**Kick-off: CNC spiral bevel gear cutting machine**

Truck and gearbox makers ask us for a machine that cuts spiral bevel and hypoid gears in batches. They change the job about once a day and accept half an hour of setting. We plan 30 machines a year, at a works cost below EUR 240,000.

**Work**
- Gears to 500 mm and module 10. Work and arbor together weigh up to 130 kg and are placed by an overhead crane with a plumb hook.
- Root angles 10 to 80 degrees, hypoid offset 50 mm up and down, machine centre to spindle nose 80 to 320 mm.
- Cutter centre up to 200 mm from the generating gear's axis.
- Angles readable to 3 minutes, lengths to 0.2 mm.
- Tooth quality ISO 17485 grade 7.

**Cutting**
- Customers keep their 6, 9 and 12 inch face cutters: taper 1:24, 58.2 mm at the face, four M12 on 100 mm.
- They keep their arbors too: metric taper 100, 1:20.
- Expect 4.5 kN at the blades of the 12 inch cutter, and cutting speeds to 60 m/min with every cutter. Cutting is under oil.

**Site**
- Floor 4 x 4 m for everything, doors shut.
- Heaviest lift on delivery 10 t.
- 400 V, 63 A. Many shops have no compressed air at the machine.
- Electrics to EN 60204-1. Opening any guard must stop the drives.

**Means**
We have turning, milling, grinding, sheet metal, welding, heat treatment and painting. Foundries, forges, plastics moulders, tube benders, rubber firms and the usual bearing, drive and hydraulics suppliers are within reach.

---

**1. What the largest gear asks**

I design for 5 kN at the blades, a margin over the 4.5 kN expected.
- Cutter: 5 kN x 0.1524 m = 762 N m. The 6 inch cutter needs 60 / (π x 0.1524) = 125 rpm.
- Work: 5 kN x 0.25 m = 1250 N m.
- Generating roll: with the cutter 240 mm off centre, the farthest blade is at 392 mm, so at most 1960 N m.

**2. Three controlled motions, the rest set by hand**

A machine with six controlled axes could set itself, but it needs three more precise servo axes. With one change of job a day they earn little, and the cost target rules them out. I choose a rolling cradle. Cradle roll, work rotation and infeed are controlled. Cutter radius, root angle, mounting distance and offset are set by hand and clamped.

**3. Moving the cutter off centre without breaking its drive**

A radial slide on the cradle would need a drive that stretches by 200 mm. Instead the cutter spindle sits in an eccentric. Its axis is 120 mm off the cradle's, and the cutter's is 120 mm off the eccentric's, so half a turn covers 0 to 240 mm.

All four spur pairs then have the same 120 mm centres and stay in mesh at every setting. The motor stands still behind the cradle, so no cable limits the roll. The ratio is (54/26)² x 38/22 x 43/17 = 18.8. A 7.5 kW servo has 47.75 N m up to 1500 rpm, which gives 47.75 x 18.8 x 0.9 = 808 N m up to 80 rpm. At 3000 rpm the cutter turns at 159 rpm with half of that, still above the 381 N m of the 6 inch cutter.

**4. Carrying a cradle that overhangs**

The blades stand 331 mm in front of the middle of the front bearing, and the bearings are 330 mm apart. A cut square to the axis loads the front one with 5 x 661 / 330 = 10 kN. Taper roller bearings of 800 and 750 mm bore, back to back, leave room inside for the eccentric and gears. A ring ground at assembly sets their preload.

**5. Keeping cradle and work in ratio**

Direct torque motors would need about 2000 N m on the cradle and a large brake there. A worm gives this from a 28 N m servo if its efficiency is 0.6: 28 x 120 x 0.6 = 2016 N m. The work gets 28 x 90 x 0.6 = 1512 N m. The cradle worm's lead angle is atan(6/72) = 4.8 degrees, a little below the friction angle of about 6 degrees at rest, so it should hold without a brake. Vibration may loosen it, which is to be tested. Hands reach the cutter with the door open, so the cradle's servo needs a holding brake, which makes it longer.

Both worms have slightly different leads on their two flanks. Grinding 1 mm off a spacer shifts the worm and takes up 0.015 mm of backlash. Worms are nitrided 31CrMoV9, wheels CuSn12 bronze.

Cradle, work and infeed use the same motor bell, bearing pair, coupling and, but for the brake, servo. This makes 90 bells a year from one pattern and serves the cost target.

**6. Infeed on the lighter side**

Moving the cradle unit would mean moving about 2.8 t. The work side is about 1.6 t (both estimates), so it slides on two box ways. It goes 30 mm forward and 170 mm back, which opens room for loading. The 50 x 10 ball screw gives 28 x 2π / 0.01 x 0.9 = 15.8 kN.

**7. Setting the work**

A swivel turns about the machine centre for the root angle, a column slides on it for mounting distance, and the workhead slides on the column for offset. The work axis is 350 mm above the swivel. At the lowest offset 290 mm remain, against a gear radius of 250 mm. Verniers read 2 minutes. Screws of 5 mm lead with 50 ticks read 0.1 mm.

**8. Clamping without compressed air**

The collet gets 20 kN. At 6 bar, air would need a 206 mm piston, and air isn't always there. Oil at 35 bar on a 100 mm piston with a 40 mm rod gives 23 kN. The cone of about 15 degrees a side lets the collet spring free.

**9. Chips and oil**

A chute opens between cradle and ways, with a chip screw in it. Sloping trays lead the oil back, and six jets flush the work side. At 100 l/min the oil stays 2.8 minutes in the 280 l tank, about 2.1 of them before the weir, where the fines settle. A partition keeps oil from the cutter drive.

**10. Crane, door and floor**

A front door with a separate roof hatch would mean two guards to open for each gear. One door wraps from the front over the roof and slides sideways 660 mm. The open door still covers part of the 745 mm opening, so 630 mm are clear, but for the lock's tongue.

The cabinet stands in front of the drive end, where the operator has little to do, and the tanks stand behind. Two cored holes through the bed take lifting bars.

**11. Making 30 a year**

- Large castings: GJL-300 from foam patterns, which need no draft or core boxes. This suits the bed's ribs, chute and oil room. Then milled, turned and bored.
- Motor bells: sand cast.
- Drive gears and spindles: 20MnCr5, case-hardened and ground.
- Worms: turned, nitrided, ground at their seats only.
- Enclosure: mostly 1.9 mm DC01, laser cut, folded, welded and powder-coated.
- Door rail, door track and tank bodies: 3.04 mm S235.

**Bought**

Bearings, servos, ball screw, couplings, seals, clamp cylinder, pumps, valves, chip conveyor, CNC, drives, switches and fasteners.

**Assembly**

1. Level the bed; fit feed unit, well covers and trays.
2. Bolt and dowel the cradle housing; fit drum, bearings and front ring.
3. Slide in the eccentric with its spindle; add hub, worm wheel, drive case, gears, motor and worm.
4. Mount the cutter.
5. Lower the sliding base; fit gib and keepers, then swivel and column.
6. Build the workhead aside and hang it on the column.
7. Lower the fitted-out hood; add cabinet, conveyor, tanks and lines.

**Check against the brief**

- Gear 500 mm: met, 290 mm radius free. Module 10: the blades stand out 40 mm against a tooth depth of at most 22.5 mm; cutting it is to be tested.
- Root angle: met, 5 to 90 degrees. Offset: met, 60 mm each way. Mounting distance: met, 60 to 360 mm. Cutter radius: met, 240 mm.
- Readings: met, 2 minutes and 0.1 mm. Two minutes at the eccentric are at most 0.07 mm of radius.
- Cutting force and speed: met by calculation at the cutter, 808 N m up to 80 rpm against 686 from 4.5 kN, and 159 rpm at half the torque. On the cradle it isn't shown: 2016 N m face up to 1960 from the cut, and the eccentric's weight can add to that. With the 6 degrees of friction at rest, which a slow roll comes near, the worm's efficiency is tan 4.8° / tan 10.8° = 0.44. That leaves 1480 N m, and the work, whose worm has a lead angle of only 3.6 degrees, gets 930 of its 1250. Friction and weight must be worked out before release, and servos or reductions enlarged to suit; the servo's heating is to be tested.
- Cutter and arbor tapers: met, 1:24 at 58.2 mm with four M12 on 100 mm, and 1:20 at 100 mm. Keeping the customers' cutters and arbors: missed in part. Cutters without slots for the nose's two drive keys need the keys unscrewed, and cutters less than 80 mm high, from the nose's face to the blade tips, lie beyond the infeed's 30 mm forward. Arbors must also take our four M12 flange screws on 138 mm. Low cutters need a spacer with a nose of its own, which sets their blade tips 80 + 30 = 110 mm out like ours, and the work spindle needs the fixings of the customers' arbors; their drawings have to give the sizes.
- Work mass: not shown. 150 kg is assumed, but the sag of spindle and column and the hold of the workhead's clamps under it must be worked out.
- Plumb hook: missed where small root angles meet large mounting distances. The roof opens to 200 mm behind the machine axis. At 10 degrees and 320 mm the work's seat is (320 - 65) x cos 10° = 251 mm behind it. There the column must be drawn in and set again for each piece, or a light piece lifted in by hand. To avoid this, roof opening and door must reach at least 251 - 200 = 51 mm further back, plus room for the hook and for arbors, which balance further back. The roof's stiffeners must then be shorter, and the lamp may have to move.
- Floor: met, about 3.5 x 3.6 m.
- Lift: met by estimate, about 9 t dry for the whole machine, and cabinet and tanks come off first. To be weighed.
- Supply: met, 25 kW is 36 A at a power factor of 1, and under 63 A down to 0.58. No air is used.
- Guards: missed in part. The loading door and the end doors stop the drives, but the chip hatch stops only the chip screw, and the screwed service panels have no switch. The loading door locks. The end doors only cut the drives' torque, so the cutter's run-down is to be tested, as is EN 60204-1. The hatch's switch and new ones on the panels must stop all drives, and the end doors need guard locks that open only at standstill. Emptying the chip basket then halts the cut.
- Setting in half an hour: to be tested.
- Tooth quality: to be tested. This is the main risk. The worm flanks aren't ground, and the encoders sit in the servos, so errors of worm and wheel reach the gear. Their sum must be worked out against grade 7; if it is too large, the flanks must be ground and encoders set on cradle and work spindle.
- Works cost: not costed; quotes and shop hours must show the EUR 240,000 before release. Hand settings, the shared servo unit and unground worms serve it.

Also open: the lubrication orifices are only 0.8 mm and must be cleared yearly. The pressure switch doesn't notice a single clogged one, so a fine filter must go before the manifold; the model has only the pump's strainer.

To the buyer: the model below still lacks the changes asked for above. All of them must be in it before we release it.

design.py (build123d, millimetres) builds the pieces and their assembly, and ends with product, the parts list, where each made piece names the folder of its shop programs. Its other words: bodies: what moves as one, the first standing still; joins: how the copies of a body hold; joints: a tree, each at 0 in the pose drawn; stops: copies that meet at the end of a range; couples: gears, screws, belts and cables; followers: pushed along until they touch; cables: drawn only; order: each copy with the way it comes from, and how far; show: about six seconds of the product at work; yearly: how many are made in a year; spec: the ratings, loads, sizes and flows of such a product; turn: leaves its place by turning; lead: screwed in along its way; drives: what moves each axis; tools: tool points with their payload; unit: two parts of one bought reducer or screw; fills: oil, gas, sand, potting or vacuum in a vessel, not drawn; tolerances: datums, sizes and fits that matter, by piece. Part 1 of 13:

FILE: design.py
"""CNC spiral bevel gear generator of the cradle type, for gears to 500 mm and module 10.

The origin lies on the floor under the machine centre; +x runs along the cradle axis toward the work, -y toward the operator.
Each module has a frame of its own, and its pieces are built about that frame's axis. A pair of numbers is (from, to).
"""
import math
from collections import namedtuple
from functools import cache

from build123d import *


CUT, KEEP = Mode.SUBTRACT, Mode.INTERSECT
LOW, HIGH = (Align.CENTER, Align.CENTER, Align.MIN), (Align.CENTER, Align.CENTER, Align.MAX)
FLIP = Rot(180, 0, 0)
UP, DOWN, RIGHT, LEFT, FRONT, BACK = (0, 0, 1), (0, 0, -1), (1, 0, 0), (-1, 0, 0), (0, -1, 0), (0, 1, 0)
Screws = namedtuple("Screws", "d length grip places")  # a place is the seat of a head, its z toward the head; the thread begins grip below it
Bearing = namedtuple("Bearing", "bore outside width")
Taper = namedtuple("Taper", "bore outside width cone cup")
Holes = namedtuple("Holes", "d depth places mouth", defaults=[None])  # a place is a hole's mouth, its z looking out; mouth is the thread there
Thread = namedtuple("Thread", "d pitch depth")
Relief = namedtuple("Relief", "width depth ramp radius")
Ring = namedtuple("Ring", "bore cord")
Pipe = namedtuple("Pipe", "d wall radius corners")
TankUnit = namedtuple("TankUnit", "flange circle hole body height depth")  # hangs through a tank's lid
Device = namedtuple("Device", "width height depth poles")  # electric; so many terminals on its upper and on its lower face


def polar(radius, angle):
    return radius * math.cos(math.radians(angle)), radius * math.sin(math.radians(angle))


def facing(at, way, across=None):
    """A frame whose z looks along way; on an upright face its y points up."""
    across = across or (RIGHT if abs(way[2]) > 0.9 else (-way[1], way[0], 0))
    return Plane(at, across, way).location


def circle_of(diameter, count, z, start=0, turn=Rot(), about=(0, 0)):
    return [Pos(*about, z) * Rot(0, 0, start + 360 * k / count) * Pos(diameter / 2, 0) * turn for k in range(count)]


def grid_of(xs, ys, z, turn=Rot()):
    return [Pos(x, y, z) * turn for x in xs for y in ys]


def both(half, about=0):
    return about - half, about + half


def in_mesh(angle, teeth, toward, mate_teeth):
    """The angle of a gear's mate, which lies in the direction toward."""
    return toward + 180 + 180 / mate_teeth - (angle - toward) * teeth / mate_teeth


def worm_ends(half):
    """Seats of the bell and of the cap in a worm's frame, on a housing 2 x half wide."""
    return Pos(0, 0, half + MESH_SPACER), Pos(0, 0, -half) * FLIP


def moved(frame, screws):
    return screws._replace(places=[frame * place for place in screws.places])


def repeated(frames, screws):
    return screws._replace(places=[frame * place for frame in frames for place in screws.places])


def tight(d):
    """The interference of a bearing ring or seal of that diameter in its seat."""
    return 0.03 if d <= 80 else 0.04 if d <= 200 else 0.08


def pin_holes(d, depth, pins):
    """Reamed holes that grip pins; a pin's place is its lower end."""
    return Holes(d - PIN_FIT, depth, [pin * Pos(0, 0, depth) for pin in pins])


def seal_seats(ring, ports):
    """Recesses for O-rings about ports in a flat face."""
    return Holes(ring.bore + 2 * ring.cord, GROOVE[ring.cord][1], ports)


def in_groove(ring):
    """Where an O-ring lies, from the face that has its groove."""
    return Pos(0, 0, -GROOVE[ring.cord][1] / 2)


# ---------------------------------------------------------------- shop standards
# Screws in the drives, spindles and slides and the nuts of the earth studs are set with thread locker; plugs, fittings and screws that reach into oil with thread sealant.
SHEET = 1.9
PLATE = 6.35
PLAY = 0.05  # running and sliding fits
SPIGOT_PLAY = 0.2  # large caps, covers and rims, which are clocked true before their screws are tightened
PRESS = 0.03  # press fits
SEAT = 0.02  # shafts in bearings, m5
PIN_FIT = 0.02
PITCH = {4: 0.7, 5: 0.8, 6: 1, 8: 1.25, 10: 1.5, 12: 1.75, 16: 2, 20: 2.5, 24: 3}
CLEAR = {4: 4.5, 5: 5.5, 6: 6.6, 8: 9, 10: 11, 12: 13.5, 16: 17.5, 20: 22, 24: 26}
CAP_HEAD = {4: (7, 3), 5: (8.5, 4), 6: (10, 5), 8: (13, 6), 10: (16, 8), 12: (18, 10), 16: (24, 14), 20: (30, 17), 24: (36, 19)}  # ISO 4762: head, key
BUTTON_HEAD = {4: (7.6, 2.2, 2.5), 5: (9.5, 2.75, 3), 6: (10.5, 3.3, 4), 8: (14, 4.4, 5)}  # ISO 7380: head, height, key
NUT = {4: (7, 3.2), 5: (8, 4.7), 6: (10, 5.2), 8: (13, 6.8), 10: (16, 8.4), 12: (18, 10.8), 16: (24, 14.8)}  # ISO 4032: flats, height
LOCK_NUT = {25: (45, 12), 40: (58, 14), 60: (90, 16), 90: (120, 20), 105: (140, 22), 120: (155, 24)}  # thread: outside, width
EYE_BOLT = {16: (27, 35, 63, 62), 24: (36, 50, 90, 90)}  # DIN 580: thread length, collar and eye, ring, height
STOP_PIN, STOP_PIN_LENGTH, STOP_PIN_OUT = 16, 40, 12
STOP_PIN_SUNK, STOP_SLOT = STOP_PIN_LENGTH - STOP_PIN_OUT, (STOP_PIN + 0.2, STOP_PIN_OUT + 1)  # the slot: width, depth
CLINCH, STUD = (11, 4, 8.7, 0.9), (20, 5)  # self-clinching nut M6: body, height, shank, depth; stud: length, size
GLAND = {16: (20, 21, 8), 20: (24, 24, 14), 25: (29, 28, 16), 50: (56, 44, 42), 75: (84, 56, 67)}  # thread x 1.5: flats, height, what it grips
KEY = {40: (12, 8, 5, 3.3), 42: (12, 8, 5, 3.3), 70: (20, 12, 7.5, 4.9), 110: (28, 16, 10, 6.4)}  # DIN 6885: width, height, depth in shaft, in hub
KEY_CORNER, SHOULDER_RADIUS = 0.6, 2  # the first is a keyway's radius and its key's chamfer
G12, G14, M10X1 = Thread(20.96, 1.814, 18), Thread(13.16, 1.337, 15), Thread(10, 1, 11)  # ports G1/2 and G1/4 (ISO 228), M10 x 1
G1, G38 = Thread(33.25, 2.309, 19), Thread(16.66, 1.337, 13)  # ports G1 and G3/8 (ISO 228)
FITTING = {M10X1: (14, 6, 8, 23), G14: (19, 8, 12, 25), G38: (22, 12.7, 12, 30), G12: (27, 15.875, 14, 32), G1: (41, 28.575, 16, 40)}  # flats, tube, thread length, height
TUBE_STOP = 8  # from a fitting's seat to its tube's end
HOSE_END, HOSE_STOP = {G14: (14, 6, 50), G12: (24, 14, 56), G1: (42, 26, 70)}, 24  # hose, bore, height; from the seat to the hose's end
UNDERCUT = Relief(2.5, 0.3, 15, 0.6)  # DIN 509 E
THREAD_RELIEF = {1.5: Relief(3.8, 1.15, 30, 0.8), 2: Relief(5, 1.5, 30, 1)}  # DIN 76 B, by pitch
CENTRE_HOLE, LEAD_IN = 6, 2
GROOVE = {2: (2.7, 1.6), 3: (4, 2.4), 4: (5.4, 3.2), 5: (6.7, 4)}  # O-ring cord: width, depth
GASKET, GASKET_GAP = 1.5, 1.25  # as cut, and squeezed
TICK, FINE_TICK = (1.2, 0.3), 0.3  # width, depth; the width on verniers and their scales
BACKLASH, WORM_BACKLASH, WORM_TURNS = 0.15, 0.03, 8
DUPLEX = 0.0075  # a worm's flanks have leads so much over and under pi x module: its thread thickens toward the bell by 0.015 a mm

# ---------------------------------------------------------------- axes, and the settings at which the machine stands
AXIS_HEIGHT = 1230
BED_TOP = 608
THROW = 120  # cradle axis to eccentric axis, and that to the cutter axis
CRADLE_ANGLE = 120
ECCENTRIC_ANGLE, ECCENTRIC_RANGE = 72, (0, 180)
SLIDE_BACK, SLIDE_RANGE = 170, (-30, 170)  # loading position
ROOT_ANGLE, ROOT_RANGE = 60, (5, 90)
MOUNTING, MOUNTING_RANGE = 180, (60, 360)  # machine centre to work spindle nose
OFFSET_RANGE = (-60, 60)  # hypoid offset, for pinions of either hand
CUTTING_FORCE = 5000  # N at the blades of the largest cutter

# ---------------------------------------------------------------- servo ends, alike on X, Y and Z; z runs from the bell's seat toward the motor
SERVO_SQUARE, SERVO_BOLTS, SERVO_SPIGOT, SERVO_FLANGE = 180, 200, 114.3, 18  # servo 180
AXIS_SERVO, CUTTER_SERVO = (210, 35, 79), (290, 42, 113)  # body length, shaft, shaft length
B760208 = B6208 = NU208 = Bearing(40, 80, 18)  # the first is a screw support bearing of 60 degrees, sealed on both sides and greased for life
BELL_SPIGOT, BELL_FLANGE, BELL_TUBE, BELL_ROOM = 120, 190, 126, 100
BELL_Z, BELL_FOOT, BELL_PAD, BELL_FILLET, BELL_CORNER, KEY_ROOM = (-72, 148), 20, 22, 6, 16, 20
SPIGOT_RING, BELL_RING_AT, WORM_CAP_RING_AT = Ring(115, 3), Pos(0, 0, -18), Pos(0, 0, -12)
BELL_PAIR = (-60, -10)  # outer faces of the two bearings, which stand back to back; the lock nut preloads them
BELL_SEAL, BEARING_SEAL = Bearing(50, 80, 8), (0.5, 2)  # the second lies so deep in a bearing's side
COUPLING, COUPLING_HUB, COUPLING_AT = Bearing(35, 81, 95), 36, 10
DRIVE_THREAD = (BELL_PAIR[1] - 4, COUPLING_AT - 2)
DRIVE_END = [(BELL_SEAL.bore, BELL_PAIR[0]), (B760208.bore + SEAT, DRIVE_THREAD[0], UNDERCUT), (B760208.bore, DRIVE_THREAD[1], THREAD_RELIEF[1.5]),
             (COUPLING.bore, COUPLING_AT + COUPLING_HUB, UNDERCUT)]  # steps of worm and ball screw
BELL_BOLTS = 160
ON_BELL = Pos(0, 0, BELL_Z[1]) * FLIP
MESH_SPACER = 6  # ground to shift the dual-lead worm: 1 less takes up 0.015 of backlash
BELL_SCREWS = Screws(12, 45, BELL_FOOT, circle_of(BELL_BOLTS, 4, BELL_FOOT))
SERVO_SCREWS = Screws(12, 35, SERVO_FLANGE, circle_of(SERVO_BOLTS, 4, BELL_Z[1] + SERVO_FLANGE, 45))
COUPLING_SCREWS = Screws(10, 30, 12.5, [facing((12, 27, z), RIGHT) for z in (13, COUPLING.width - 13)])
COUPLING_TURN = Pos(0, 0, COUPLING_AT) * Rot(0, 0, 115)
BELL_PLUGS = [COUPLING_TURN * place * Pos(0, 0, 49) for place in COUPLING_SCREWS.places]  # keep chips and cutting oil from the bearings
BELL_KEY_HOLES = [Holes(KEY_ROOM, 39, [plug * Pos(0, 0, 36) for plug in BELL_PLUGS]), Holes(14, 26, [plug * Pos(0, 0, -3) for plug in BELL_PLUGS], Thread(16, PITCH[16], 26))]
WORM_CAP_Z = (-50, 16)
WORM_CAP_SCREWS = Screws(12, 35, WORM_CAP_Z[1], circle_of(BELL_BOLTS, 4, WORM_CAP_Z[1]))

# ---------------------------------------------------------------- bed, in the product's frame
BED_X, BED_Y, BED_FOOT, BED_WALL = (-1400, 1000), (-530, 870), 6, 28
BED_DECK, BED_RIB = BED_TOP - 35, 24
BULGE_Y, BULGE_END, LEDGE_TOP, LEDGE_Y, TOWER_X = -765, 15, 385, -660, -256
TOE_X, TOE_Y, TOE_TOP = (-122, 785), -295, 285
BED_PLAN = [(BED_X[0], BULGE_Y, 60), (BULGE_END, BULGE_Y, 60), (-54, BED_Y[0], 15), (980, BED_Y[0], 30), (980, -405), (BED_X[1], -405, 15), (BED_X[1], BED_Y[1], 30), (BED_X[0], BED_Y[1], 60)]
LEFT_CELLS, LEFT_ROWS, RIGHT_CELLS = [(-1372, -1000), (-976, -684), (-660, -305)], [(-410, 60), (84, 500), (524, 842)], [(-45, 265), (289, 488), (512, 952)]
VENT_SLOTS, VENT_HEIGHT = range(430, 581, 37), 12
FOOT_POCKET = (105, 100, (34, 136))  # width, depth, heights
FEET = [facing((BED_X[1], y, 0), RIGHT) for y in (-268, 577)] + [facing((BED_X[0], y, 0), LEFT) for y in (-520, 640)] + [facing((-800, BULGE_Y, 0), FRONT), facing((-480, BED_Y[1], 0), BACK)]
FOOT_PLACES = [Pos((foot * Pos(0, 0, -FOOT_POCKET[1] / 2)).position) for foot in FEET]
FOOT_RECESS, FOOT_THREAD, LIFTING_THREAD, LIFTING_BOSS = (84, 6), 24, Thread(30, 3.5, 60), 60
LIFTING_HOLES = [facing((914, BED_Y[0], 416), FRONT), facing((914, BED_Y[1], 440), BACK), facing((-1300, LEDGE_Y, 440), FRONT), facing((-1300, BED_Y[1], 440), BACK)]
# The tapped holes lift the bare bed. The built machine hangs on two bars 90 x 2600, pushed through cored holes to either side of its centre of mass, with slings that pass outside the hoods.
BAR_HOLES = Holes(100, BED_Y[1] - BULGE_Y, [facing((x, BED_Y[1], 238), BACK) for x in (-770, 410)])
GAUGE, GAUGE_BOLTS = facing((-226, BULGE_Y, 160), FRONT), 127
END_PLUGS = [facing((BED_X[1], 797, 84), RIGHT), facing((BED_X[1], 747, 247), RIGHT)]
CLEANOUT, CLEANOUT_SIZE, CLEANOUT_BOSS = facing((BED_X[1] + 20, 75, 90), RIGHT), (380, 124), 20
CLEANOUT_SCREWS = Screws(8, 20, GASKET_GAP + PLATE, grid_of((-165, 0, 165), both(46), GASKET_GAP + PLATE))
CLEANOUT_OPENING, SUMP_FLOOR = (290, 60), BED_FOOT + BED_RIB  # the last cell is a leak oil sump, with this cleanout, a drain plug and a level plug
CHUTE_X, CHUTE_Y, AUGER_HEIGHT, AUGER_TUBE = (-275, -75), (-400, 600), 400, 160
CHUTE_CORE = [(0, -80), (12, -55), (12, 70), (0, 120), (-60, 120, 20), (-60, -80, 20)]  # thins the chute's wall and opens the ribs beside it
CONVEYOR = facing((sum(CHUTE_X) / 2, BED_Y[1], AUGER_HEIGHT), BACK)
CONVEYOR_FLANGE, CONVEYOR_SCREWS = 230, Screws(10, 30, 10, circle_of(205, 4, 10, 45))

# ---------------------------------------------------------------- Z axis
WAY_Y, WAY_X, WAY_WIDTH, WAY_LIP, WAY_Z = (-390, 540), (-170, 960), 120, 25, (640, 670)  # outer edges; the ends reach over the chute, so that the wipers never leave them; the lips' heights
WAY_CORE, WAY_CROWN = 44, 32  # the channel in each way's neck, and the iron over it
FEED_Y, FEED_HEIGHT, WELL_X, FEED_WALL = 75, 485, (CHUTE_X[1] + BED_WALL, BED_X[1] - BED_WALL), (560, 610)
Z_BELL = facing((FEED_WALL[1], FEED_Y, FEED_HEIGHT), RIGHT)
Z_MOTOR = Z_BELL * ON_BELL * Rot(0, 0, 90)  # its plugs look to the front, where the well is wider
WELL_Y, WELL_FLOOR, WELL_HATCH = (FEED_Y - 200, FEED_Y + 115), FEED_HEIGHT - 125, (683, 952)  # with the slide forward, the hatch lies open over coupling, servo screws and plugs
KERB_X, KERB_Y, KERB_TOP = (CHUTE_X[1], WELL_HATCH[1] + BED_WALL), (WELL_Y[0] - BED_WALL, WELL_Y[1] + BED_WALL), BED_TOP + 20  # keeps the returning oil and its chips out of both wells
WELL_DRAINS = Holes(32, BED_WALL + 2, grid_of((FEED_WALL[0] - 24, sum(WELL_HATCH) / 2), [FEED_Y - 140], WELL_FLOOR))  # cored through to the leak oil sump; neither well opens to the chip trough
END_COVER, END_COVER_SIZE, END_COVER_CORNER, END_OPENING = facing((BED_X[1], FEED_Y - 40, FEED_HEIGHT), RIGHT), (360, 230), 20, (280, 200)  # the servo comes out this way
END_COVER_SCREWS = Screws(8, 20, GASKET_GAP + PLATE, grid_of(both(162), both(80), GASKET_GAP + PLATE))
END_COVER_GLAND = Screws(20, 10, PLATE, [Pos(-122, -45, GASKET_GAP + PLATE)])
BALL_D, BALL_LEAD, BALL_THREAD = 50, 10, (-560, -80)
BALL_NUT_D, BALL_NUT_LENGTH, BALL_FLANGE, BALL_FLANGE_THICK, BALL_FLATS = 75, 95, 110, 16, 85
SLIDE = Pos(SLIDE_BACK, 0, 0)  # its origin lies under the swivel's pivot
NUT_BRACKET_X, NUT_BRACKET_HALF, NUT_BRACKET_TOP = (114, 184), 80, WAY_Z[1] + 6  # its top is let into the sliding base
BALL_NUT_AT = facing((NUT_BRACKET_X[1], FEED_Y, FEED_HEIGHT), RIGHT)
BALL_NUT_SCREWS = Screws(10, 40, BALL_FLANGE_THICK, [Pos(*polar(93 / 2, side + angle), BALL_FLANGE_THICK) for side in (0, 180) for angle in (-45, -15, 15, 45)])
NUT_BRACKET_OUTLINE = [(-62, -55, 20), (62, -55, 20), (NUT_BRACKET_HALF, NUT_BRACKET_TOP - FEED_HEIGHT), (-NUT_BRACKET_HALF, NUT_BRACKET_TOP - FEED_HEIGHT)]
NUT_BRACKET_SCREWS = Screws(12, 70, 46, grid_of(both(19, sum(NUT_BRACKET_X) / 2), both(62, FEED_Y), NUT_BRACKET_TOP + 46))
NUT_BRACKET_SEAT = ((NUT_BRACKET_X[0] - PLAY / 2, NUT_BRACKET_X[1] + PLAY / 2), both(NUT_BRACKET_HALF + 12, FEED_Y), 10)  # x, y, corners
SLIDE_X, SLIDE_Y, SLIDE_DECK, SLIDE_TOP, GIB = (-110, 680), (-450, 590), 745, 790, 15
SECTOR_R, SECTOR_ANGLES, SECTOR_FOOT, PIVOT_D, PIVOT_BOSS = 730, (-58.5, 104), 725, 80, 220
KEEPER_WIDTH, KEEPER_THICK = 73, 22
KEEPER_Y = (WAY_Y[0] - 33, WAY_Y[1] + 33)
KEEPER_SCREWS = Screws(16, 70, 50, grid_of((-60, 110, 290, 420, 640), KEEPER_Y[:1], WAY_Z[0] + 50) + grid_of((-70, 30, 180, 460, 630), KEEPER_Y[1:], WAY_Z[0] + 50))  # clear of T-slot, scale and rack
GIB_FACE, GIB_SEAT = WAY_Y[0] - GIB - 1, (10.2, 3)  # the face behind the gib; the seats of the screws' tips
GIB_SCREWS = [facing((x, SLIDE_Y[0], sum(WAY_Z) / 2), FRONT) for x in (-10, 180, 370, 560)]
GIB_THREADS = Holes(8.5, GIB_FACE - SLIDE_Y[0], GIB_SCREWS, Thread(10, PITCH[10], GIB_FACE - SLIDE_Y[0]))
GIB_SEATS = Holes(*GIB_SEAT, [place * Pos(0, 0, SLIDE_Y[0] - WAY_Y[0] + GIB) for place in GIB_SCREWS])
SLIDE_EYES = Screws(20, 30, 0, [*[facing((x, SLIDE_Y[0], 700), FRONT) for x in (25, 600)], facing((545, SLIDE_Y[1], 695), BACK), Pos(*polar(550, 100), SLIDE_TOP)])  # all clear of the sector's overhang
OVERTRAVEL, SWITCH_BEYOND = 12, 18  # past each working end a limit switch trips after 5, and the slide meets a buffer after 12
SLIDE_ENDS = (SLIDE_RANGE[0] - OVERTRAVEL, SLIDE_RANGE[1] + OVERTRAVEL)
STOP_LUG_X, STOP_LUG_Y, STOP_LUG_TOP, SLIDE_BUFFER = (450, 550), (290, 350), 714, (40, 25)  # cast on the bed; the buffers' diameter and length
SLIDE_BUFFERS = Screws(8, 20, 0, [facing((x, sum(STOP_LUG_Y) / 2, STOP_LUG_TOP - 21), side) for x, side in zip(STOP_LUG_X, (LEFT, RIGHT))])
STOP_POCKET = ((STOP_LUG_X[0] - SLIDE_BUFFER[1] - SLIDE_ENDS[1], STOP_LUG_X[1] + SLIDE_BUFFER[1] - SLIDE_ENDS[0]), both(38, sum(STOP_LUG_Y) / 2))
WIPERS = [facing((x, y, WAY_Z[1]), side) for x, side in zip(SLIDE_X, (LEFT, RIGHT)) for y in (WAY_Y[0] + WAY_WIDTH / 2, WAY_Y[1] - WAY_WIDTH / 2)]
WIPER_SCREW = Screws(6, 16, 6, grid_of(both(40), [15], 6))
WIPER_SCREWS = repeated(WIPERS, WIPER_SCREW)
APRON, APRON_WIDTH, APRON_FOLD = facing((SLIDE_X[0], FEED_Y, WAY_Z[1] + 34), LEFT), 1000, [(-30, 30), (0, 0), (20, 0)]
APRON_SCREWS = Screws(6, 12, SHEET, grid_of((-400, 0, 400), [12], SHEET))
WAY_GUARD, WAY_GUARD_FOLD = facing((SLIDE_X[1], FEED_Y, WAY_Z[1] + 27), RIGHT), [(-22, 315), (0, 315), (0, 0), (25, 0)]
WAY_GUARD_SCREWS = Screws(6, 16, SHEET, grid_of((-460, -230, 0, 230, 460), [17], SHEET))
WELL_LID_X, WELL_LID_Z, WELL_COVER_X = (WELL_HATCH[0] - BED_WALL, KERB_X[1]), (KERB_TOP + GASKET_GAP, KERB_TOP + GASKET_GAP + 3.04), (KERB_X[0], 66)
KERB_ROWS = (KERB_Y[0] + BED_WALL / 2, KERB_Y[1] - BED_WALL / 2)
WELL_LID_SCREWS = Screws(6, 16, WELL_LID_Z[1] - KERB_TOP, grid_of(range(669, 967, 99), KERB_ROWS, WELL_LID_Z[1]) + grid_of((669, 966), both(57, sum(KERB_Y) / 2), WELL_LID_Z[1]))
WELL_COVER_SCREWS = Screws(6, 12, SHEET, grid_of((-56, -2, 52), KERB_ROWS, KERB_TOP + SHEET))
WELL_LID_GLAND = Screws(16, 10, WELL_LID_Z[1] - WELL_LID_Z[0], [Pos(900, FEED_Y - 170, WELL_LID_Z[1])])
SWITCH_BODY, SWITCH_AXIS, SWITCH_TIP, SWITCH_TRAVEL, SWITCH_PRESSED = (31, (-55, 12), 30), 12.5, 31, 6, 4  # EN 50047; y toward the roller
SWITCH_SCREW = Screws(4, 40, SWITCH_BODY[2], grid_of(both(10), [0], SWITCH_BODY[2]))
SWITCH_ENTRY = facing((0, SWITCH_BODY[1][0], SWITCH_BODY[2] / 2), FRONT)
DOG_X, DOG_Y, DOG_Z, DOG_RAMP = (SLIDE_X[1], SLIDE_X[1] + 40), (221, 263), (KERB_TOP + 6, 692), (12, 6)
DOG_SCREWS = Screws(6, 40, 28, [facing((DOG_X[0] + 28, y, DOG_Z[1] - 11), RIGHT) for y in (230, 248)])
SWITCHES = [Pos(sum(DOG_X) / 2 + end + beyond, DOG_Y[1] + SWITCH_TIP - SWITCH_PRESSED, KERB_TOP) * Rot(0, 0, 180) for end, beyond in zip(SLIDE_RANGE, both(SWITCH_BEYOND))]
SWITCH_SCREWS = repeated(SWITCHES, SWITCH_SCREW)
# the switches stand on pedestals, under the slide and its guard; a dam from the kerb to the rear way turns the flush away from their gutter
PEDESTAL, DAM = (both(20), (SWITCH_BODY[1][0] - 3, SWITCH_BODY[1][1]), 6), ((WELL_HATCH[1], KERB_X[1]), (KERB_Y[1] - BED_WALL / 2, WAY_Y[1] - WAY_LIP - 10))

# ---------------------------------------------------------------- cradle: z along the cradle axis from the plane of the blade tips, y up
CRADLE = facing((0, 0, AXIS_HEIGHT), RIGHT)
DRUM = CRADLE * Rot(0, 0, CRADLE_ANGLE)  # x toward the eccentric's axis
ON_THROW = Pos(THROW, 0)
ECCENTRIC_TURN = 180 + ECCENTRIC_ANGLE
ECCENTRIC = DRUM * ON_THROW * Rot(0, 0, ECCENTRIC_TURN)  # x toward the cutter's axis
CUTTER = ECCENTRIC * ON_THROW

HOUSING_Z, HOUSING_HALF, HOUSING_CROWN, HOUSING_WALL = (-700, -290), 570, 250, 28
HOUSING_FLOOR = BED_TOP - AXIS_HEIGHT
FOOT_Z, FOOT_HALF, FOOT_THICK = (-800, HOUSING_Z[1]), 645, 50
HOUSING_SCREWS = Screws(24, 90, FOOT_THICK, grid_of((-750, -610, -480, -345), both(608), BED_TOP + FOOT_THICK))
HOUSING_DOWELS = [Pos(-680, -608, BED_TOP - 30), Pos(-412, 608, BED_TOP - 30)]
HOUSING_EYES = Screws(24, 36, 0, grid_of([sum(HOUSING_Z) / 2], both(240), AXIS_HEIGHT + HOUSING_HALF))
FRONT_BEARING, REAR_BEARING = Taper(800, 980, 82, 76, 60), Taper(750, 920, 78, 72, 57)  # back to back, preloaded
CUP_SHOULDER = 14  # its height behind each cup
FRONT_RING_Z, FRONT_RING_D, FRONT_RING_BOLTS = (HOUSING_Z[1], -244), 1080, 1030
CRADLE_SEAL, SEAL_OVERRUN = Bearing(900, 940, 20), 8  # the drum's ground land runs on so far behind the seal
DRUM_FACE_D, DRUM_FLANGE, DRUM_END, DRUM_WAIST, DRUM_ROOM = CRADLE_SEAL.bore, (FRONT_RING_Z[1] - CRADLE_SEAL.width - SEAL_OVERRUN, -220), -730, 780, 660
PRELOAD_RING = Bearing(REAR_BEARING.bore + 0.5, 816, HOUSING_Z[0] - DRUM_END)  # ground on assembly to preload the bearings by 0.05
FRONT_RING_SCREWS = Screws(12, 45, 26, circle_of(FRONT_RING_BOLTS, 12, HOUSING_Z[1] + 26, 15))
RING_DOWEL, RING_DOWEL_SUNK, FRONT_RING_SEAL, CASE_SEAL = (12, 50), 20, Ring(995, 4), Ring(1030, 5)
FRONT_RING_DOWELS = circle_of(FRONT_RING_BOLTS, 2, HOUSING_Z[1] - RING_DOWEL_SUNK)
FRONT_RING_EYE = Screws(12, 21, 0, [facing((0, FRONT_RING_D / 2, sum(FRONT_RING_Z) / 2), BACK)])
CRADLE_COVER, CRADLE_COVER_AT = (1180, 1140, 38), Pos(0, 20, FRONT_RING_Z[1] + SHEET)  # width, height, depth; the middle of its face
CRADLE_COVER_GAP, CRADLE_INDEX = 2, (14, 2)  # round the drum; the notch that the drum's scale is read against: length, width
CRADLE_COVER_SCREWS = Screws(6, 16, SHEET, [place for start in both(30) for place in circle_of(FRONT_RING_BOLTS, 2, FRONT_RING_Z[1] + SHEET, start)])
DRUM_SHOULDER, DRUM_EYES = 850, Screws(20, 30, 0, circle_of(720, 2, DRUM_FLANGE[1], 90))
CRADLE_SCALE = (circle_of(DRUM_FACE_D - 8, 180, DRUM_FLANGE[1]), (30, 18))  # a scale is its ticks' places and lengths

ECCENTRIC_D, ECCENTRIC_END, ECCENTRIC_FLANGE, NOSE_D, NOSE_FACE = 480, -540, (DRUM_FLANGE[1], -190), 240, -160
SETTING_MODULE, SETTING_TEETH, ECCENTRIC_TEETH, SETTING_SHANK, SETTING_SQUARE = 4, 18, 140, 25, 17  # hand pinions
CIRCLIP = Bearing(23.9, 31, 1.2)
PINION_SQUARE = (ECCENTRIC_FLANGE[1] + 4, ECCENTRIC_FLANGE[1] + 24)
SETTING_AT = Pos(THROW - SETTING_MODULE * (SETTING_TEETH + ECCENTRIC_TEETH) / 2, 0)
SETTING_PINION = DRUM * SETTING_AT * Rot(0, 0, in_mesh(ECCENTRIC_TURN, ECCENTRIC_TEETH, 180, SETTING_TEETH))
DRUM_WEB = -270  # back of the drum's front wall
DRUM_REGISTER = (668, 12)  # turned, for the wheel hub's pilot
ECCENTRIC_STOP_R = 258
ECCENTRIC_STOP = Pos(THROW - ECCENTRIC_STOP_R, 0, DRUM_FLANGE[1] - STOP_PIN_SUNK)
ECCENTRIC_LANDS = ((ECCENTRIC_END - 4, ECCENTRIC_END + 90), (DRUM_FLANGE[1] - 100, DRUM_FLANGE[1]))  # where the drum bears it
ECCENTRIC_SEAL, ECCENTRIC_SEAL_AT, PINION_SEAL, PINION_SEAL_AT = Ring(475, 3), Pos(0, 0, -240), Ring(21.5, 2), Pos(0, 0, -232)
ECCENTRIC_WALL, ECCENTRIC_WEB = 30, ECCENTRIC_FLANGE[0] - 10
SHOE_R, SHOE_WIDTH, SHOE_THICK, SHOE_BOLT_R = (262, 328), 70, 22, 303
SHOES = [ON_THROW * Rot(0, 0, angle) for angle in (60, 140, 220, 300)]
SHOE_SCREW = Screws(16, 80, ECCENTRIC_FLANGE[1] + SHOE_THICK - DRUM_FLANGE[1], [Pos(SHOE_BOLT_R, 0, ECCENTRIC_FLANGE[1] + SHOE_THICK)])
SHOE_SCREWS = repeated(SHOES, SHOE_SCREW)
SHOE_TOE, SHOE_HEEL, SHOE_RELIEF, SHOE_BEVEL = 25, 10, 2, 12
SCALE_R, SCALE_FACE, VERNIER_GAP = SHOE_R[0] - 2, ECCENTRIC_FLANGE[1] + 4, 0.3  # the eccentric's scale lies level with its vernier
ECCENTRIC_EYES = Screws(16, 27, 0, circle_of(ECCENTRIC_D - ECCENTRIC_WALL, 2, SCALE_FACE, 90))
ECCENTRIC_VERNIER_ANGLE, ECCENTRIC_VERNIER_STEPS = 100, 30  # 30 steps on 29 degrees read 2 minutes
ECCENTRIC_VERNIER_AT, ECCENTRIC_VERNIER, ECCENTRIC_VERNIER_FOOT = ON_THROW * Rot(0, 0, ECCENTRIC_VERNIER_ANGLE), ((240, 320), both(72)), 290
VERNIER_SUNK = 7
ECCENTRIC_VERNIER_SCREWS = Screws(6, 40, SCALE_FACE - VERNIER_SUNK - DRUM_FLANGE[1], grid_of([305], both(50), SCALE_FACE - VERNIER_SUNK))
ECCENTRIC_INDEX = (ECCENTRIC_VERNIER_STEPS - 1) / 2
ECCENTRIC_VERNIER_SCALE = ([Rot(0, 0, ECCENTRIC_INDEX - k + k / ECCENTRIC_VERNIER_STEPS) * Pos(SCALE_R, 0, SCALE_FACE) * Rot(0, 0, 180) for k in range(ECCENTRIC_VERNIER_STEPS + 1)], (12, 8), 5, FINE_TICK)
ECCENTRIC_SCALE = ([Rot(0, 0, ECCENTRIC_VERNIER_ANGLE + ECCENTRIC_INDEX - 180 - angle) * Pos(SCALE_R, 0, SCALE_FACE) for angle in range(ECCENTRIC_RANGE[0], ECCENTRIC_RANGE[1] + ECCENTRIC_VERNIER_STEPS)],
                   (14, 8), 5, FINE_TICK)

B30220, B30218, NJ205 = Taper(100, 180, 37, 34, 29), Taper(90, 160, 32.5, 30, 26), Bearing(25, 52, 15)
SPINDLE_SEATS = [(B30218.outside - tight(B30218.outside), ECCENTRIC_END + B30218.width), (B30218.outside - 16, NOSE_FACE - B30220.width - 15), (B30220.outside - 16, NOSE_FACE - B30220.width),
                 (B30220.outside - tight(B30220.outside), NOSE_FACE)]
THROW_SEAT = [(NJ205.outside, ECCENTRIC_END + NJ205.width), (NJ205.outside - 8, ECCENTRIC_END + NJ205.width + 4)]  # H7: the bearing is pressed on its shaft first, and slides in
CUTTER_SEAL = Bearing(120, 150, 12)
CUTTER_CAP_Z = (NOSE_FACE, -137)
CUTTER_CAP_SCREWS = Screws(10, 30, 12, circle_of(210, 6, NOSE_FACE + 12, 30))
CUTTER_FLANGE_D, CUTTER_FLANGE = 160, (-135, -110)
CUTTER_NOSE_D, CUTTER_NOSE_LENGTH, CUTTER_NOSE_TAPER = 58.2, 24, 1 / 24  # face cutter nose, 1:24
CUTTER_D, CUTTER_BODY_D, CUTTER_BODY, CUTTER_WEB = 304.8, 322, (CUTTER_FLANGE[1], -40), 36  # 12 inch
BLADE_COUNT, BLADE_WIDTH, BLADE_DEPTH, BLADE_FOOT, BLADE_POINT = 16, 20, 22, -105, 3
BLADE_SHOULDER, BLADE_TIP, BLADE_FLANK, BLADE_RELIEF, BLADE_RAKE = 6, 2, 20, 15, 20  # the last three are angles; the relief gives both flanks 5.6 degrees of side clearance
BLADE_FACE, PARALLEL = (BLADE_WIDTH - PLAY) / 2, 2.8  # each blade sits on a parallel, which is ground to true it and to set the point width
BLADES = circle_of(CUTTER_D, BLADE_COUNT, 0, turn=Pos(0, -BLADE_FACE))  # the slots trail, so that each edge lies in an axial plane
PARALLEL_AT = facing((-BLADE_DEPTH / 2 - PARALLEL, 0, 0), RIGHT)
BLADE_SCREW = Screws(10, 40, BLADE_DEPTH + PARALLEL, [facing((BLADE_DEPTH / 2, 0, -68), RIGHT)])
BLADE_SCREWS = repeated(BLADES, BLADE_SCREW)
CUTTER_SCREWS = Screws(12, 50, CUTTER_WEB, circle_of(100, 4, CUTTER_BODY[0] + CUTTER_WEB, 45))
CUTTER_JACKS = Holes(10.2, CUTTER_WEB, circle_of(130, 2, CUTTER_BODY[0] + CUTTER_WEB, 90), Thread(12, PITCH[12], CUTTER_WEB))  # to lift it and to force it off the nose
DRIVE_KEY, DRIVE_KEY_R, DRIVE_KEY_ROOM = 16, (52, 78), (16.2, 9)  # the last is its slot in the cutter: width, depth
DRIVE_KEYS = circle_of(sum(DRIVE_KEY_R), 2, CUTTER_FLANGE[1])
DRIVE_KEY_SCREW = Screws(6, 16, DRIVE_KEY / 2 + 1, [Pos(0, 0, 1)])
DRIVE_KEY_SCREWS = repeated(DRIVE_KEYS, DRIVE_KEY_SCREW)

# cutter drive, four spur pairs of (module, pinion, wheel), all at THROW between centres
FAST_PAIR, MIDDLE_PAIR, BULL_PAIR = (3, 26, 54), (4, 22, 38), (4, 17, 43)
CUTTER_RATIO = (FAST_PAIR[2] / FAST_PAIR[1]) ** 2 * MIDDLE_PAIR[2] / MIDDLE_PAIR[1] * BULL_PAIR[2] / BULL_PAIR[1]
BULL_Z, BULL_BORE, BULL_THREAD, MIDDLE_Z = (-630, -570), 70, 60, (-710, -660)
BULL_NUT_THREAD, PRELOAD_THREAD = (BULL_Z[0] - 20, BULL_Z[0] + 2), (BULL_Z[1], ECCENTRIC_END + 5)
GEAR_BORE, GEAR_COLLAR, GEAR_HUB_D, GEAR_HUB, FAST_FACE, GEAR_KEY = 40, 50, 66, 20, 40, 50
GEAR_SEAT, GEAR_SHOULDER, GEAR_JOURNAL = B6208.outside, B6208.outside - 10, GEAR_BORE + 0.012  # the gear shafts' bearings slide in H7 bores and are tight on k5 journals
GEAR_SEAT_DEPTH = B6208.width + 0.5  # leaves each shaft its end float
HUB_D, HUB_PLATE, HUB_NECK, HUB_SPIGOT, HUB_ROOM, HUB_PILOT = 840, (-760, DRUM_END), 680, 580, 530, 8
HUB_EYE = Screws(12, 21, 0, [facing((HUB_D / 2, 0, sum(HUB_PLATE) / 2), RIGHT)])
HUB_BOLTS = 712
HUB_SCREWS = Screws(16, 60, 30, circle_of(HUB_BOLTS, 12, HUB_PLATE[0], 15, FLIP))
HUB_DOWELS = circle_of(HUB_BOLTS, 2, DRUM_END + RING_DOWEL_SUNK, 90, FLIP)  # lead the hub on, and hold the throw shaft's rear seat on the eccentric's axis
HUB_DOWEL_HOLES = Holes(RING_DOWEL[0], HUB_PLATE[1] - HUB_PLATE[0], circle_of(HUB_BOLTS, 2, DRUM_END, 90))
CRADLE_WORM_SET, CRADLE_WHEEL_FACE, CRADLE_WHEEL_AT, CRADLE_WORM_HALF = (6, 120, 72), 60, -890, 265  # module, teeth, worm's pitch diameter
CRADLE_WHEEL_SCREWS = Screws(12, 65, 46, circle_of(635, 12, CRADLE_WHEEL_AT + CRADLE_WHEEL_FACE / 2 - 46, 0, FLIP))
CRADLE_WORM_AT = facing((0, -(CRADLE_WORM_SET[0] * CRADLE_WORM_SET[1] + CRADLE_WORM_SET[2]) / 2, CRADLE_WHEEL_AT), RIGHT, BACK)
CRADLE_WORM = CRADLE * CRADLE_WORM_AT
X_BELL, X_CAP = (CRADLE_WORM * end for end in worm_ends(CRADLE_WORM_HALF))
CASE_STEPS = [(1130, -730), (1050, -790), (800, -955)]  # the drive case from the housing's back
CASE_ROOM = [(1010, -770), (760, -930)]
CASE_WALL, LID_Z = CASE_STEPS[-1][1], (-1117, -1085)
CENTRE_THREAD = both(10, CASE_WALL - GEAR_HUB - FAST_FACE - 8)
CASE_SCREWS = Screws(16, 55, 30, circle_of(1090, 12, CASE_STEPS[0][1], 15, FLIP))
CASE_DOWELS = circle_of(1090, 2, HOUSING_Z[0] + RING_DOWEL_SUNK, 0, FLIP)
CASE_EYE = Screws(16, 27, 0, [facing((0, CASE_STEPS[2][0] / 2 + 28, -860), BACK)])
GEAR_BOX_X, GEAR_BOX_Y, GEAR_BOX_WALL, GEAR_BOX_CORNER, GEAR_BOX_FACE = both(116), (-125, 345), 24, 46, LID_Z[1] + GASKET_GAP
LID_SCREWS = Screws(10, 50, GEAR_BOX_FACE - LID_Z[0], grid_of(both(104), (-80, 45, 175, 300), LID_Z[0], FLIP))
LID_DOWEL, LID_DOWEL_SUNK, SERVO_SEAL = (8, 40), 16, Ring(125, 3)
LID_DOWELS = [Pos(x, y, GEAR_BOX_FACE + LID_DOWEL_SUNK) * FLIP for x, y in ((104, -20), (-104, 240))]
LAY_AT, CUTTER_MOTOR_AT = Pos(0, THROW), Pos(0, 2 * THROW, LID_Z[0])
CUTTER_MOTOR_SCREWS = SERVO_SCREWS._replace(places=[CUTTER_MOTOR_AT * place for place in circle_of(SERVO_BOLTS, 4, -SERVO_FLANGE, 45, FLIP)])
MOTOR_PINION_Z, MOTOR_PINION_HUB = (50, 94), (66, 30)  # from the motor's face: teeth; hub diameter and start
PINION_SET_SCREW = facing((0, CUTTER_SERVO[1] / 2 + 10, (MOTOR_PINION_HUB[1] + MOTOR_PINION_Z[0]) / 2), BACK)
SPINDLE_PHASE = CRADLE_ANGLE + ECCENTRIC_TURN
THROW_PHASE = in_mesh(SPINDLE_PHASE, BULL_PAIR[2], SPINDLE_PHASE + 180, BULL_PAIR[1])
CENTRE_PHASE = in_mesh(THROW_PHASE, MIDDLE_PAIR[2], CRADLE_ANGLE + 180, MIDDLE_PAIR[1])
LAY_PHASE = in_mesh(CENTRE_PHASE, FAST_PAIR[2], 90, FAST_PAIR[1])
THROW_SHAFT = DRUM * ON_THROW * Rot(0, 0, THROW_PHASE - CRADLE_ANGLE)
CENTRE_SHAFT = CRADLE * Rot(0, 0, CENTRE_PHASE)
LAY_SHAFT = CRADLE * LAY_AT * Rot(0, 0, LAY_PHASE)
CUTTER_ROTOR = CRADLE * CUTTER_MOTOR_AT * Rot(0, 0, in_mesh(LAY_PHASE, FAST_PAIR[2], 90, FAST_PAIR[1]))

# ---------------------------------------------------------------- circulating oil: bed, pump, manifold, cradle bearings and gears, and back through the housing's floor
PAD = 4  # height of a machined pad on a casting
OIL_ROOM_X, OIL_ROOM_Y = (LEFT_CELLS[2][0], TOWER_X), (BULGE_Y + BED_WALL, LEFT_ROWS[0][0] - BED_RIB)
OIL_COVER, OIL_COVER_D, OIL_OPENING = facing((-555, BULGE_Y - PAD, 200), FRONT), 190, 120
OIL_COVER_SCREWS = Screws(8, 20, GASKET_GAP + PLATE, circle_of(160, 6, GASKET_GAP + PLATE))
OIL_ROOM_PLUG, PORT_BOSS = OIL_COVER * Pos(0, -152), 44
LUBE_PUMP_AT, LUBE_PUMP = Pos(-142, -652, LEDGE_TOP) * Rot(0, 0, 225), (140, 84, 100, 180, 320)  # flange, hole, motor, height, depth
LUBE_PUMP_SCREWS = Screws(6, 25, 10, circle_of(125, 4, 10, 45))
LUBE_PUMP_OUTLET, LUBE_PUMP_LEAD = Pos(80, 0, 25), facing((20, -66, 140), RIGHT)
MANIFOLD_AT, MANIFOLD, PRESSURE_SWITCH = facing((sum(HOUSING_Z) / 2, -HOUSING_HALF - PAD, 1420), FRONT), (160, 48, 30), 50
MANIFOLD_SCREWS = Screws(6, 40, MANIFOLD[2], grid_of(both(60), [-16], MANIFOLD[2]))
MANIFOLD_ENDS = Holes(11.8, MANIFOLD[0] / 2 + 2, [facing((x, 0, MANIFOLD[2] / 2), side) for x, side in zip(both(MANIFOLD[0] / 2), (LEFT, RIGHT))], G14)
MANIFOLD_OUTLETS = Holes(9, 14, [facing((x, MANIFOLD[1] / 2, MANIFOLD[2] / 2), BACK) for x in (-45, -15, 15, 45)], M10X1)  # lance, gear box, rear and front cradle bearing
OUTLET_FLOORS = [outlet * Pos(0, 0, -MANIFOLD_OUTLETS.depth) for outlet in MANIFOLD_OUTLETS.places]
LANCE_FEED, ORIFICES = Holes(4, 10, OUTLET_FLOORS[:1]), Holes(0.8, 5, OUTLET_FLOORS[1:])  # for oil ISO VG 46 to 68
BEARING_PORTS = [Holes(9, HOUSING_HALF - size.outside / 2 + CUP_SHOULDER + 1, [facing((0, HOUSING_HALF, z), BACK)], M10X1)  # the oil runs down each cup's back onto the rollers' small ends
                 for size, z in ((REAR_BEARING, HOUSING_Z[0] + REAR_BEARING.width + 2), (FRONT_BEARING, HOUSING_Z[1] - FRONT_BEARING.width - 2))]
GEAR_BOX_FEED, FILLER = facing((0, GEAR_BOX_Y[1], -1045), BACK), facing((0, GEAR_BOX_Y[1], -995), BACK)
LANCE_AT, CENTRE_BORE = Pos(0, 0, LID_Z[0]) * FLIP, 10  # oil is pressed through the centre shaft to the gears in the drum
LANCE_SEAL, LANCE_SEAL_AT = Bearing(6, 22, 7), Pos(0, 0, CENTRE_THREAD[0])
SPRAY_AT, SPRAY_THREAD = Pos(0, 0, MIDDLE_Z[1] + 2), Thread(12, 1, 12)  # the nozzle's cone of 120 degrees sweeps the bull pair at every setting; the bearings beyond get what the teeth throw off
MESH_OIL_R = MIDDLE_PAIR[0] * (MIDDLE_PAIR[1] / 2 - 1)  # jets lead from the bore to two opposite roots of the centre pinion, which between them meet every tooth of the middle gear
MESH_OIL = Holes(1.2, MESH_OIL_R, [Rot(0, 0, 180 / MIDDLE_PAIR[1] + turn) * facing((MESH_OIL_R, 0, z), RIGHT) for turn, z in zip((0, 180), both(8, sum(MIDDLE_Z) / 2))])
CENTRE_PORTS = [Holes(LANCE_SEAL.outside - tight(LANCE_SEAL.outside), LANCE_SEAL.width, [LANCE_SEAL_AT * FLIP]), Holes(11, 15, [SPRAY_AT], SPRAY_THREAD)]
WORM_BOSS_D, WORM_LEVEL = BELL_SPIGOT + 40, CRADLE_WORM_AT.position.Y
CASE_PLUGS = [facing((0, GEAR_BOX_Y[0], -1020), FRONT), facing((0, WORM_LEVEL - WORM_BOSS_D / 2 - 8, CRADLE_WHEEL_AT), FRONT)]
SIGHT_GLASSES = [facing((GEAR_BOX_X[0], -32, -1020), LEFT), facing((0, WORM_LEVEL + 12, CRADLE_WHEEL_AT - WORM_BOSS_D / 2 - 8), DOWN)]
HUB_OVERFLOW = Holes(20, HUB_PLATE[1] - HUB_PLATE[0], circle_of(480, 6, HUB_PLATE[1], 30))
REAR_DRAIN = Holes(20, 100, [Pos(0, -484, HOUSING_Z[0]) * FLIP])
OIL_RETURN_AT, OIL_RETURN, OIL_RETURN_SEAL = Pos(sum(HOUSING_Z) / 2, -490, BED_TOP), 32, Ring(40, 3)

# ---------------------------------------------------------------- way oil and grease
METER_AT, METER, METER_PITCH, PORT_SEAL = facing((sum(NUT_BRACKET_X) / 2 + 50, SLIDE_Y[0], 705), FRONT), (140, 36, 30), 50, Ring(10, 2)
METER_OUTLETS, METER_INLET = grid_of((-METER_PITCH, 0, METER_PITCH), [0], 0), facing((-METER[0] / 2, 0, METER[2] / 2), LEFT)
METER_SCREWS = Screws(6, 40, METER[2], grid_of(both(METER_PITCH / 2), [-10], METER[2]))
OIL_POINTS = [((METER_AT * outlet).position.X, y) for outlet, y in zip(METER_OUTLETS, (FEED_Y, WAY_Y[1] - WAY_WIDTH / 2, WAY_Y[0] + WAY_WIDTH / 2))]  # ball nut, rear way, front way
GALLERIES = [Holes(8, y - SLIDE_Y[0] + 5, [METER_AT * outlet]) for outlet, (_, y) in zip(METER_OUTLETS, OIL_POINTS)]
OIL_DROPS = Holes(6, METER_AT.position.Z - WAY_Z[1], [Pos(x, y, WAY_Z[1]) * FLIP for x, y in OIL_POINTS])
OIL_GROOVE = (8, 2)  # width, depth
OIL_GROOVES = [((SLIDE_X[0] + 50, SLIDE_X[1] - 50), both(OIL_GROOVE[0] / 2, y)) for _, y in OIL_POINTS[1:]]
OIL_GROOVES += [(both(OIL_GROOVE[0] / 2, x), both(45, y)) for x in (-30, 120, 285, 450, 600) for _, y in OIL_POINTS[1:]]
NUT_OIL = Holes(6, NUT_BRACKET_TOP - FEED_HEIGHT - BALL_D / 2 + 1, [facing((0, NUT_BRACKET_TOP - FEED_HEIGHT, (NUT_BRACKET_X[0] - NUT_BRACKET_X[1]) / 2), BACK)])
GREASE_GROOVE = (-286, -274)
ECCENTRIC_GREASE = [Holes(9, SCALE_FACE - GREASE_GROOVE[0], [Pos((ECCENTRIC_WALL - ECCENTRIC_D) / 2, 0, SCALE_FACE)], M10X1),
                    Holes(5, ECCENTRIC_WALL / 2, [facing((-ECCENTRIC_D / 2, 0, sum(GREASE_GROOVE) / 2), LEFT)])]

SPINDLE_GREASE = [Holes(6, 42, [facing((1 - NOSE_D / 2, 0, NOSE_FACE + 11), LEFT)], M10X1), Holes(5, 11, [Pos(-81, 0, NOSE_FACE) * FLIP])]
NIPPLE_SEAT = Holes(15, 1, [SPINDLE_GREASE[0].places[0] * Pos(0, 0, 1)])


# ---------------------------------------------------------------- swivel and column: x along the work axis, away from the machine centre
SWIVEL = SLIDE * Rot(0, 0, 90 - ROOT_ANGLE)
COLUMN = SWIVEL * Pos(MOUNTING, 0)
HEAD_AT = facing((0, 0, AXIS_HEIGHT), RIGHT)
HEAD = COLUMN * HEAD_AT  # z along the work axis from the spindle's nose, y up
IN_HEAD = HEAD_AT.inverse()
T_SLOT = [(-9, 1), (-9, -18), (-15.5, -18), (-15.5, -31), (15.5, -31), (15.5, -18), (9, -18), (9, 1)]  # T-slot 18
SWIVEL_TOP, SWIVEL_X, SWIVEL_Y, PIVOT_Z, CLAMP_GRIP = 880, (70, 900), (-450, 130), (720, 870), 45
CURVED_SLOT_R, EAR_ANGLES = 640, (-49, 14.5)
T_NUT, T_NUT_Z, T_TONGUE, T_NOTCH = 28, (-28, -18, -8, 5), 17.6, 18  # heights: underside, shoulder, notch, top
TONGUE_POCKET, TONGUE_POCKET_DEPTH = ((42, T_TONGUE + 0.1), 6), 7
SWIVEL_CLAMPS = Screws(16, 70, CLAMP_GRIP, [Rot(0, 0, angle) * Pos(CURVED_SLOT_R, 0, SLIDE_TOP + CLAMP_GRIP) * Rot(0, 0, 90) for angle in EAR_ANGLES])
SWIVEL_STOP_R, SWIVEL_STOP_ANGLE = 260, 19
SWIVEL_STOP = Pos(*polar(SWIVEL_STOP_R, SWIVEL_STOP_ANGLE), SLIDE_TOP + STOP_PIN_OUT - STOP_PIN_LENGTH)
RACK_MODULE, RACK_TEETH, RACK_SPAN, RACK_INNER, RACK_Z, SWIVEL_PINION_ANGLE = 5, 296, range(-35, 41), 690, (763, 788), -39  # teeth of the whole circle; those that are cut
RACK_SCREWS = Screws(10, 30, 13, [Pos(*polar(RACK_INNER + 20, angle), RACK_Z[0] + 13) for angle in range(-40, 47, 17)])
SWIVEL_PINION_AT = Pos(*polar(RACK_MODULE * (RACK_TEETH + SETTING_TEETH) / 2, SWIVEL_PINION_ANGLE))
SWIVEL_PINION = SWIVEL * SWIVEL_PINION_AT * Pos(0, 0, SLIDE_TOP) * Rot(0, 0, in_mesh(ROOT_ANGLE - 90, RACK_TEETH, SWIVEL_PINION_ANGLE, SETTING_TEETH))
ROOT_INDEX, ROOT_TICKS, ROOT_VERNIER_STEPS = -6, 3, 10  # the vernier's zero from the front ear; ticks to a degree; 10 steps on 9 ticks read 2 minutes
ROOT_VERNIER_AT, ROOT_VERNIER, ROOT_VERNIER_R = Pos(0, 0, SLIDE_TOP) * Rot(0, 0, EAR_ANGLES[0]), ((CURVED_SLOT_R - 20, RACK_INNER), (-110, -45)), 678
ROOT_VERNIER_Z, ROOT_VERNIER_LEG = (VERNIER_GAP, 2.3, 34), 12  # underside, toe, top
ROOT_VERNIER_SCREWS = Screws(5, 20, ROOT_VERNIER_LEG, [facing((x, ROOT_VERNIER[1][1] - ROOT_VERNIER_LEG, 24), FRONT) for x in both(12, CURVED_SLOT_R)])
ROOT_VERNIER_SEAT = (both(30, CURVED_SLOT_R), (ROOT_VERNIER[1][1] - ROOT_VERNIER_LEG, ROOT_VERNIER[1][1]))
ROOT_VERNIER_SCALE = ([Rot(0, 0, ROOT_INDEX - (k - k / ROOT_VERNIER_STEPS) / ROOT_TICKS) * Pos(ROOT_VERNIER_R, 0, ROOT_VERNIER_Z[1]) for k in range(ROOT_VERNIER_STEPS + 1)], (12, 8), 5, FINE_TICK)
ROOT_SCALE = ([ROOT_VERNIER_AT * Rot(0, 0, 90 + ROOT_INDEX - k / ROOT_TICKS) * Pos(RACK_INNER - 18, 0) * Rot(0, 0, 180)
               for k in range(ROOT_TICKS * ROOT_RANGE[0], ROOT_TICKS * ROOT_RANGE[1] + ROOT_VERNIER_STEPS)], (17, 12), ROOT_TICKS, FINE_TICK)
SWIVEL_BOSS, SWIVEL_EAR, GAUGE_BORE = PIVOT_BOSS - 80, 100, 20
PIVOT_GREASE = Holes(6, (SWIVEL_BOSS - PIVOT_D) / 2 + 4, [facing((12, -SWIVEL_BOSS / 2, SLIDE_TOP + 40), FRONT)], M10X1)

CHANNEL_WIDTH, CHANNEL_DEPTH, TONGUE, SCREW_SUNK = 70, 60, 10, 35  # both hand slides run on a tongue in the channel of their screw
HAND_D, HAND_LEAD, HAND_THREAD, HAND_BEARING, DIAL_D, DIAL_WIDTH = 24, 5, (-420, -20), 24, 66, 30  # Tr24 x 5
# each screw hangs by a lock nut on a greased thrust bearing in its bracket; the nut sets the collar's end play, and the dial, which carries no load, covers both
THRUST_BALL_BEARING_BORE = 25  # bore of the shaft washer
THRUST_BALL_BEARING_OD = 42  # outside diameter of the housing washer
THRUST_BALL_BEARING_H = 11  # height
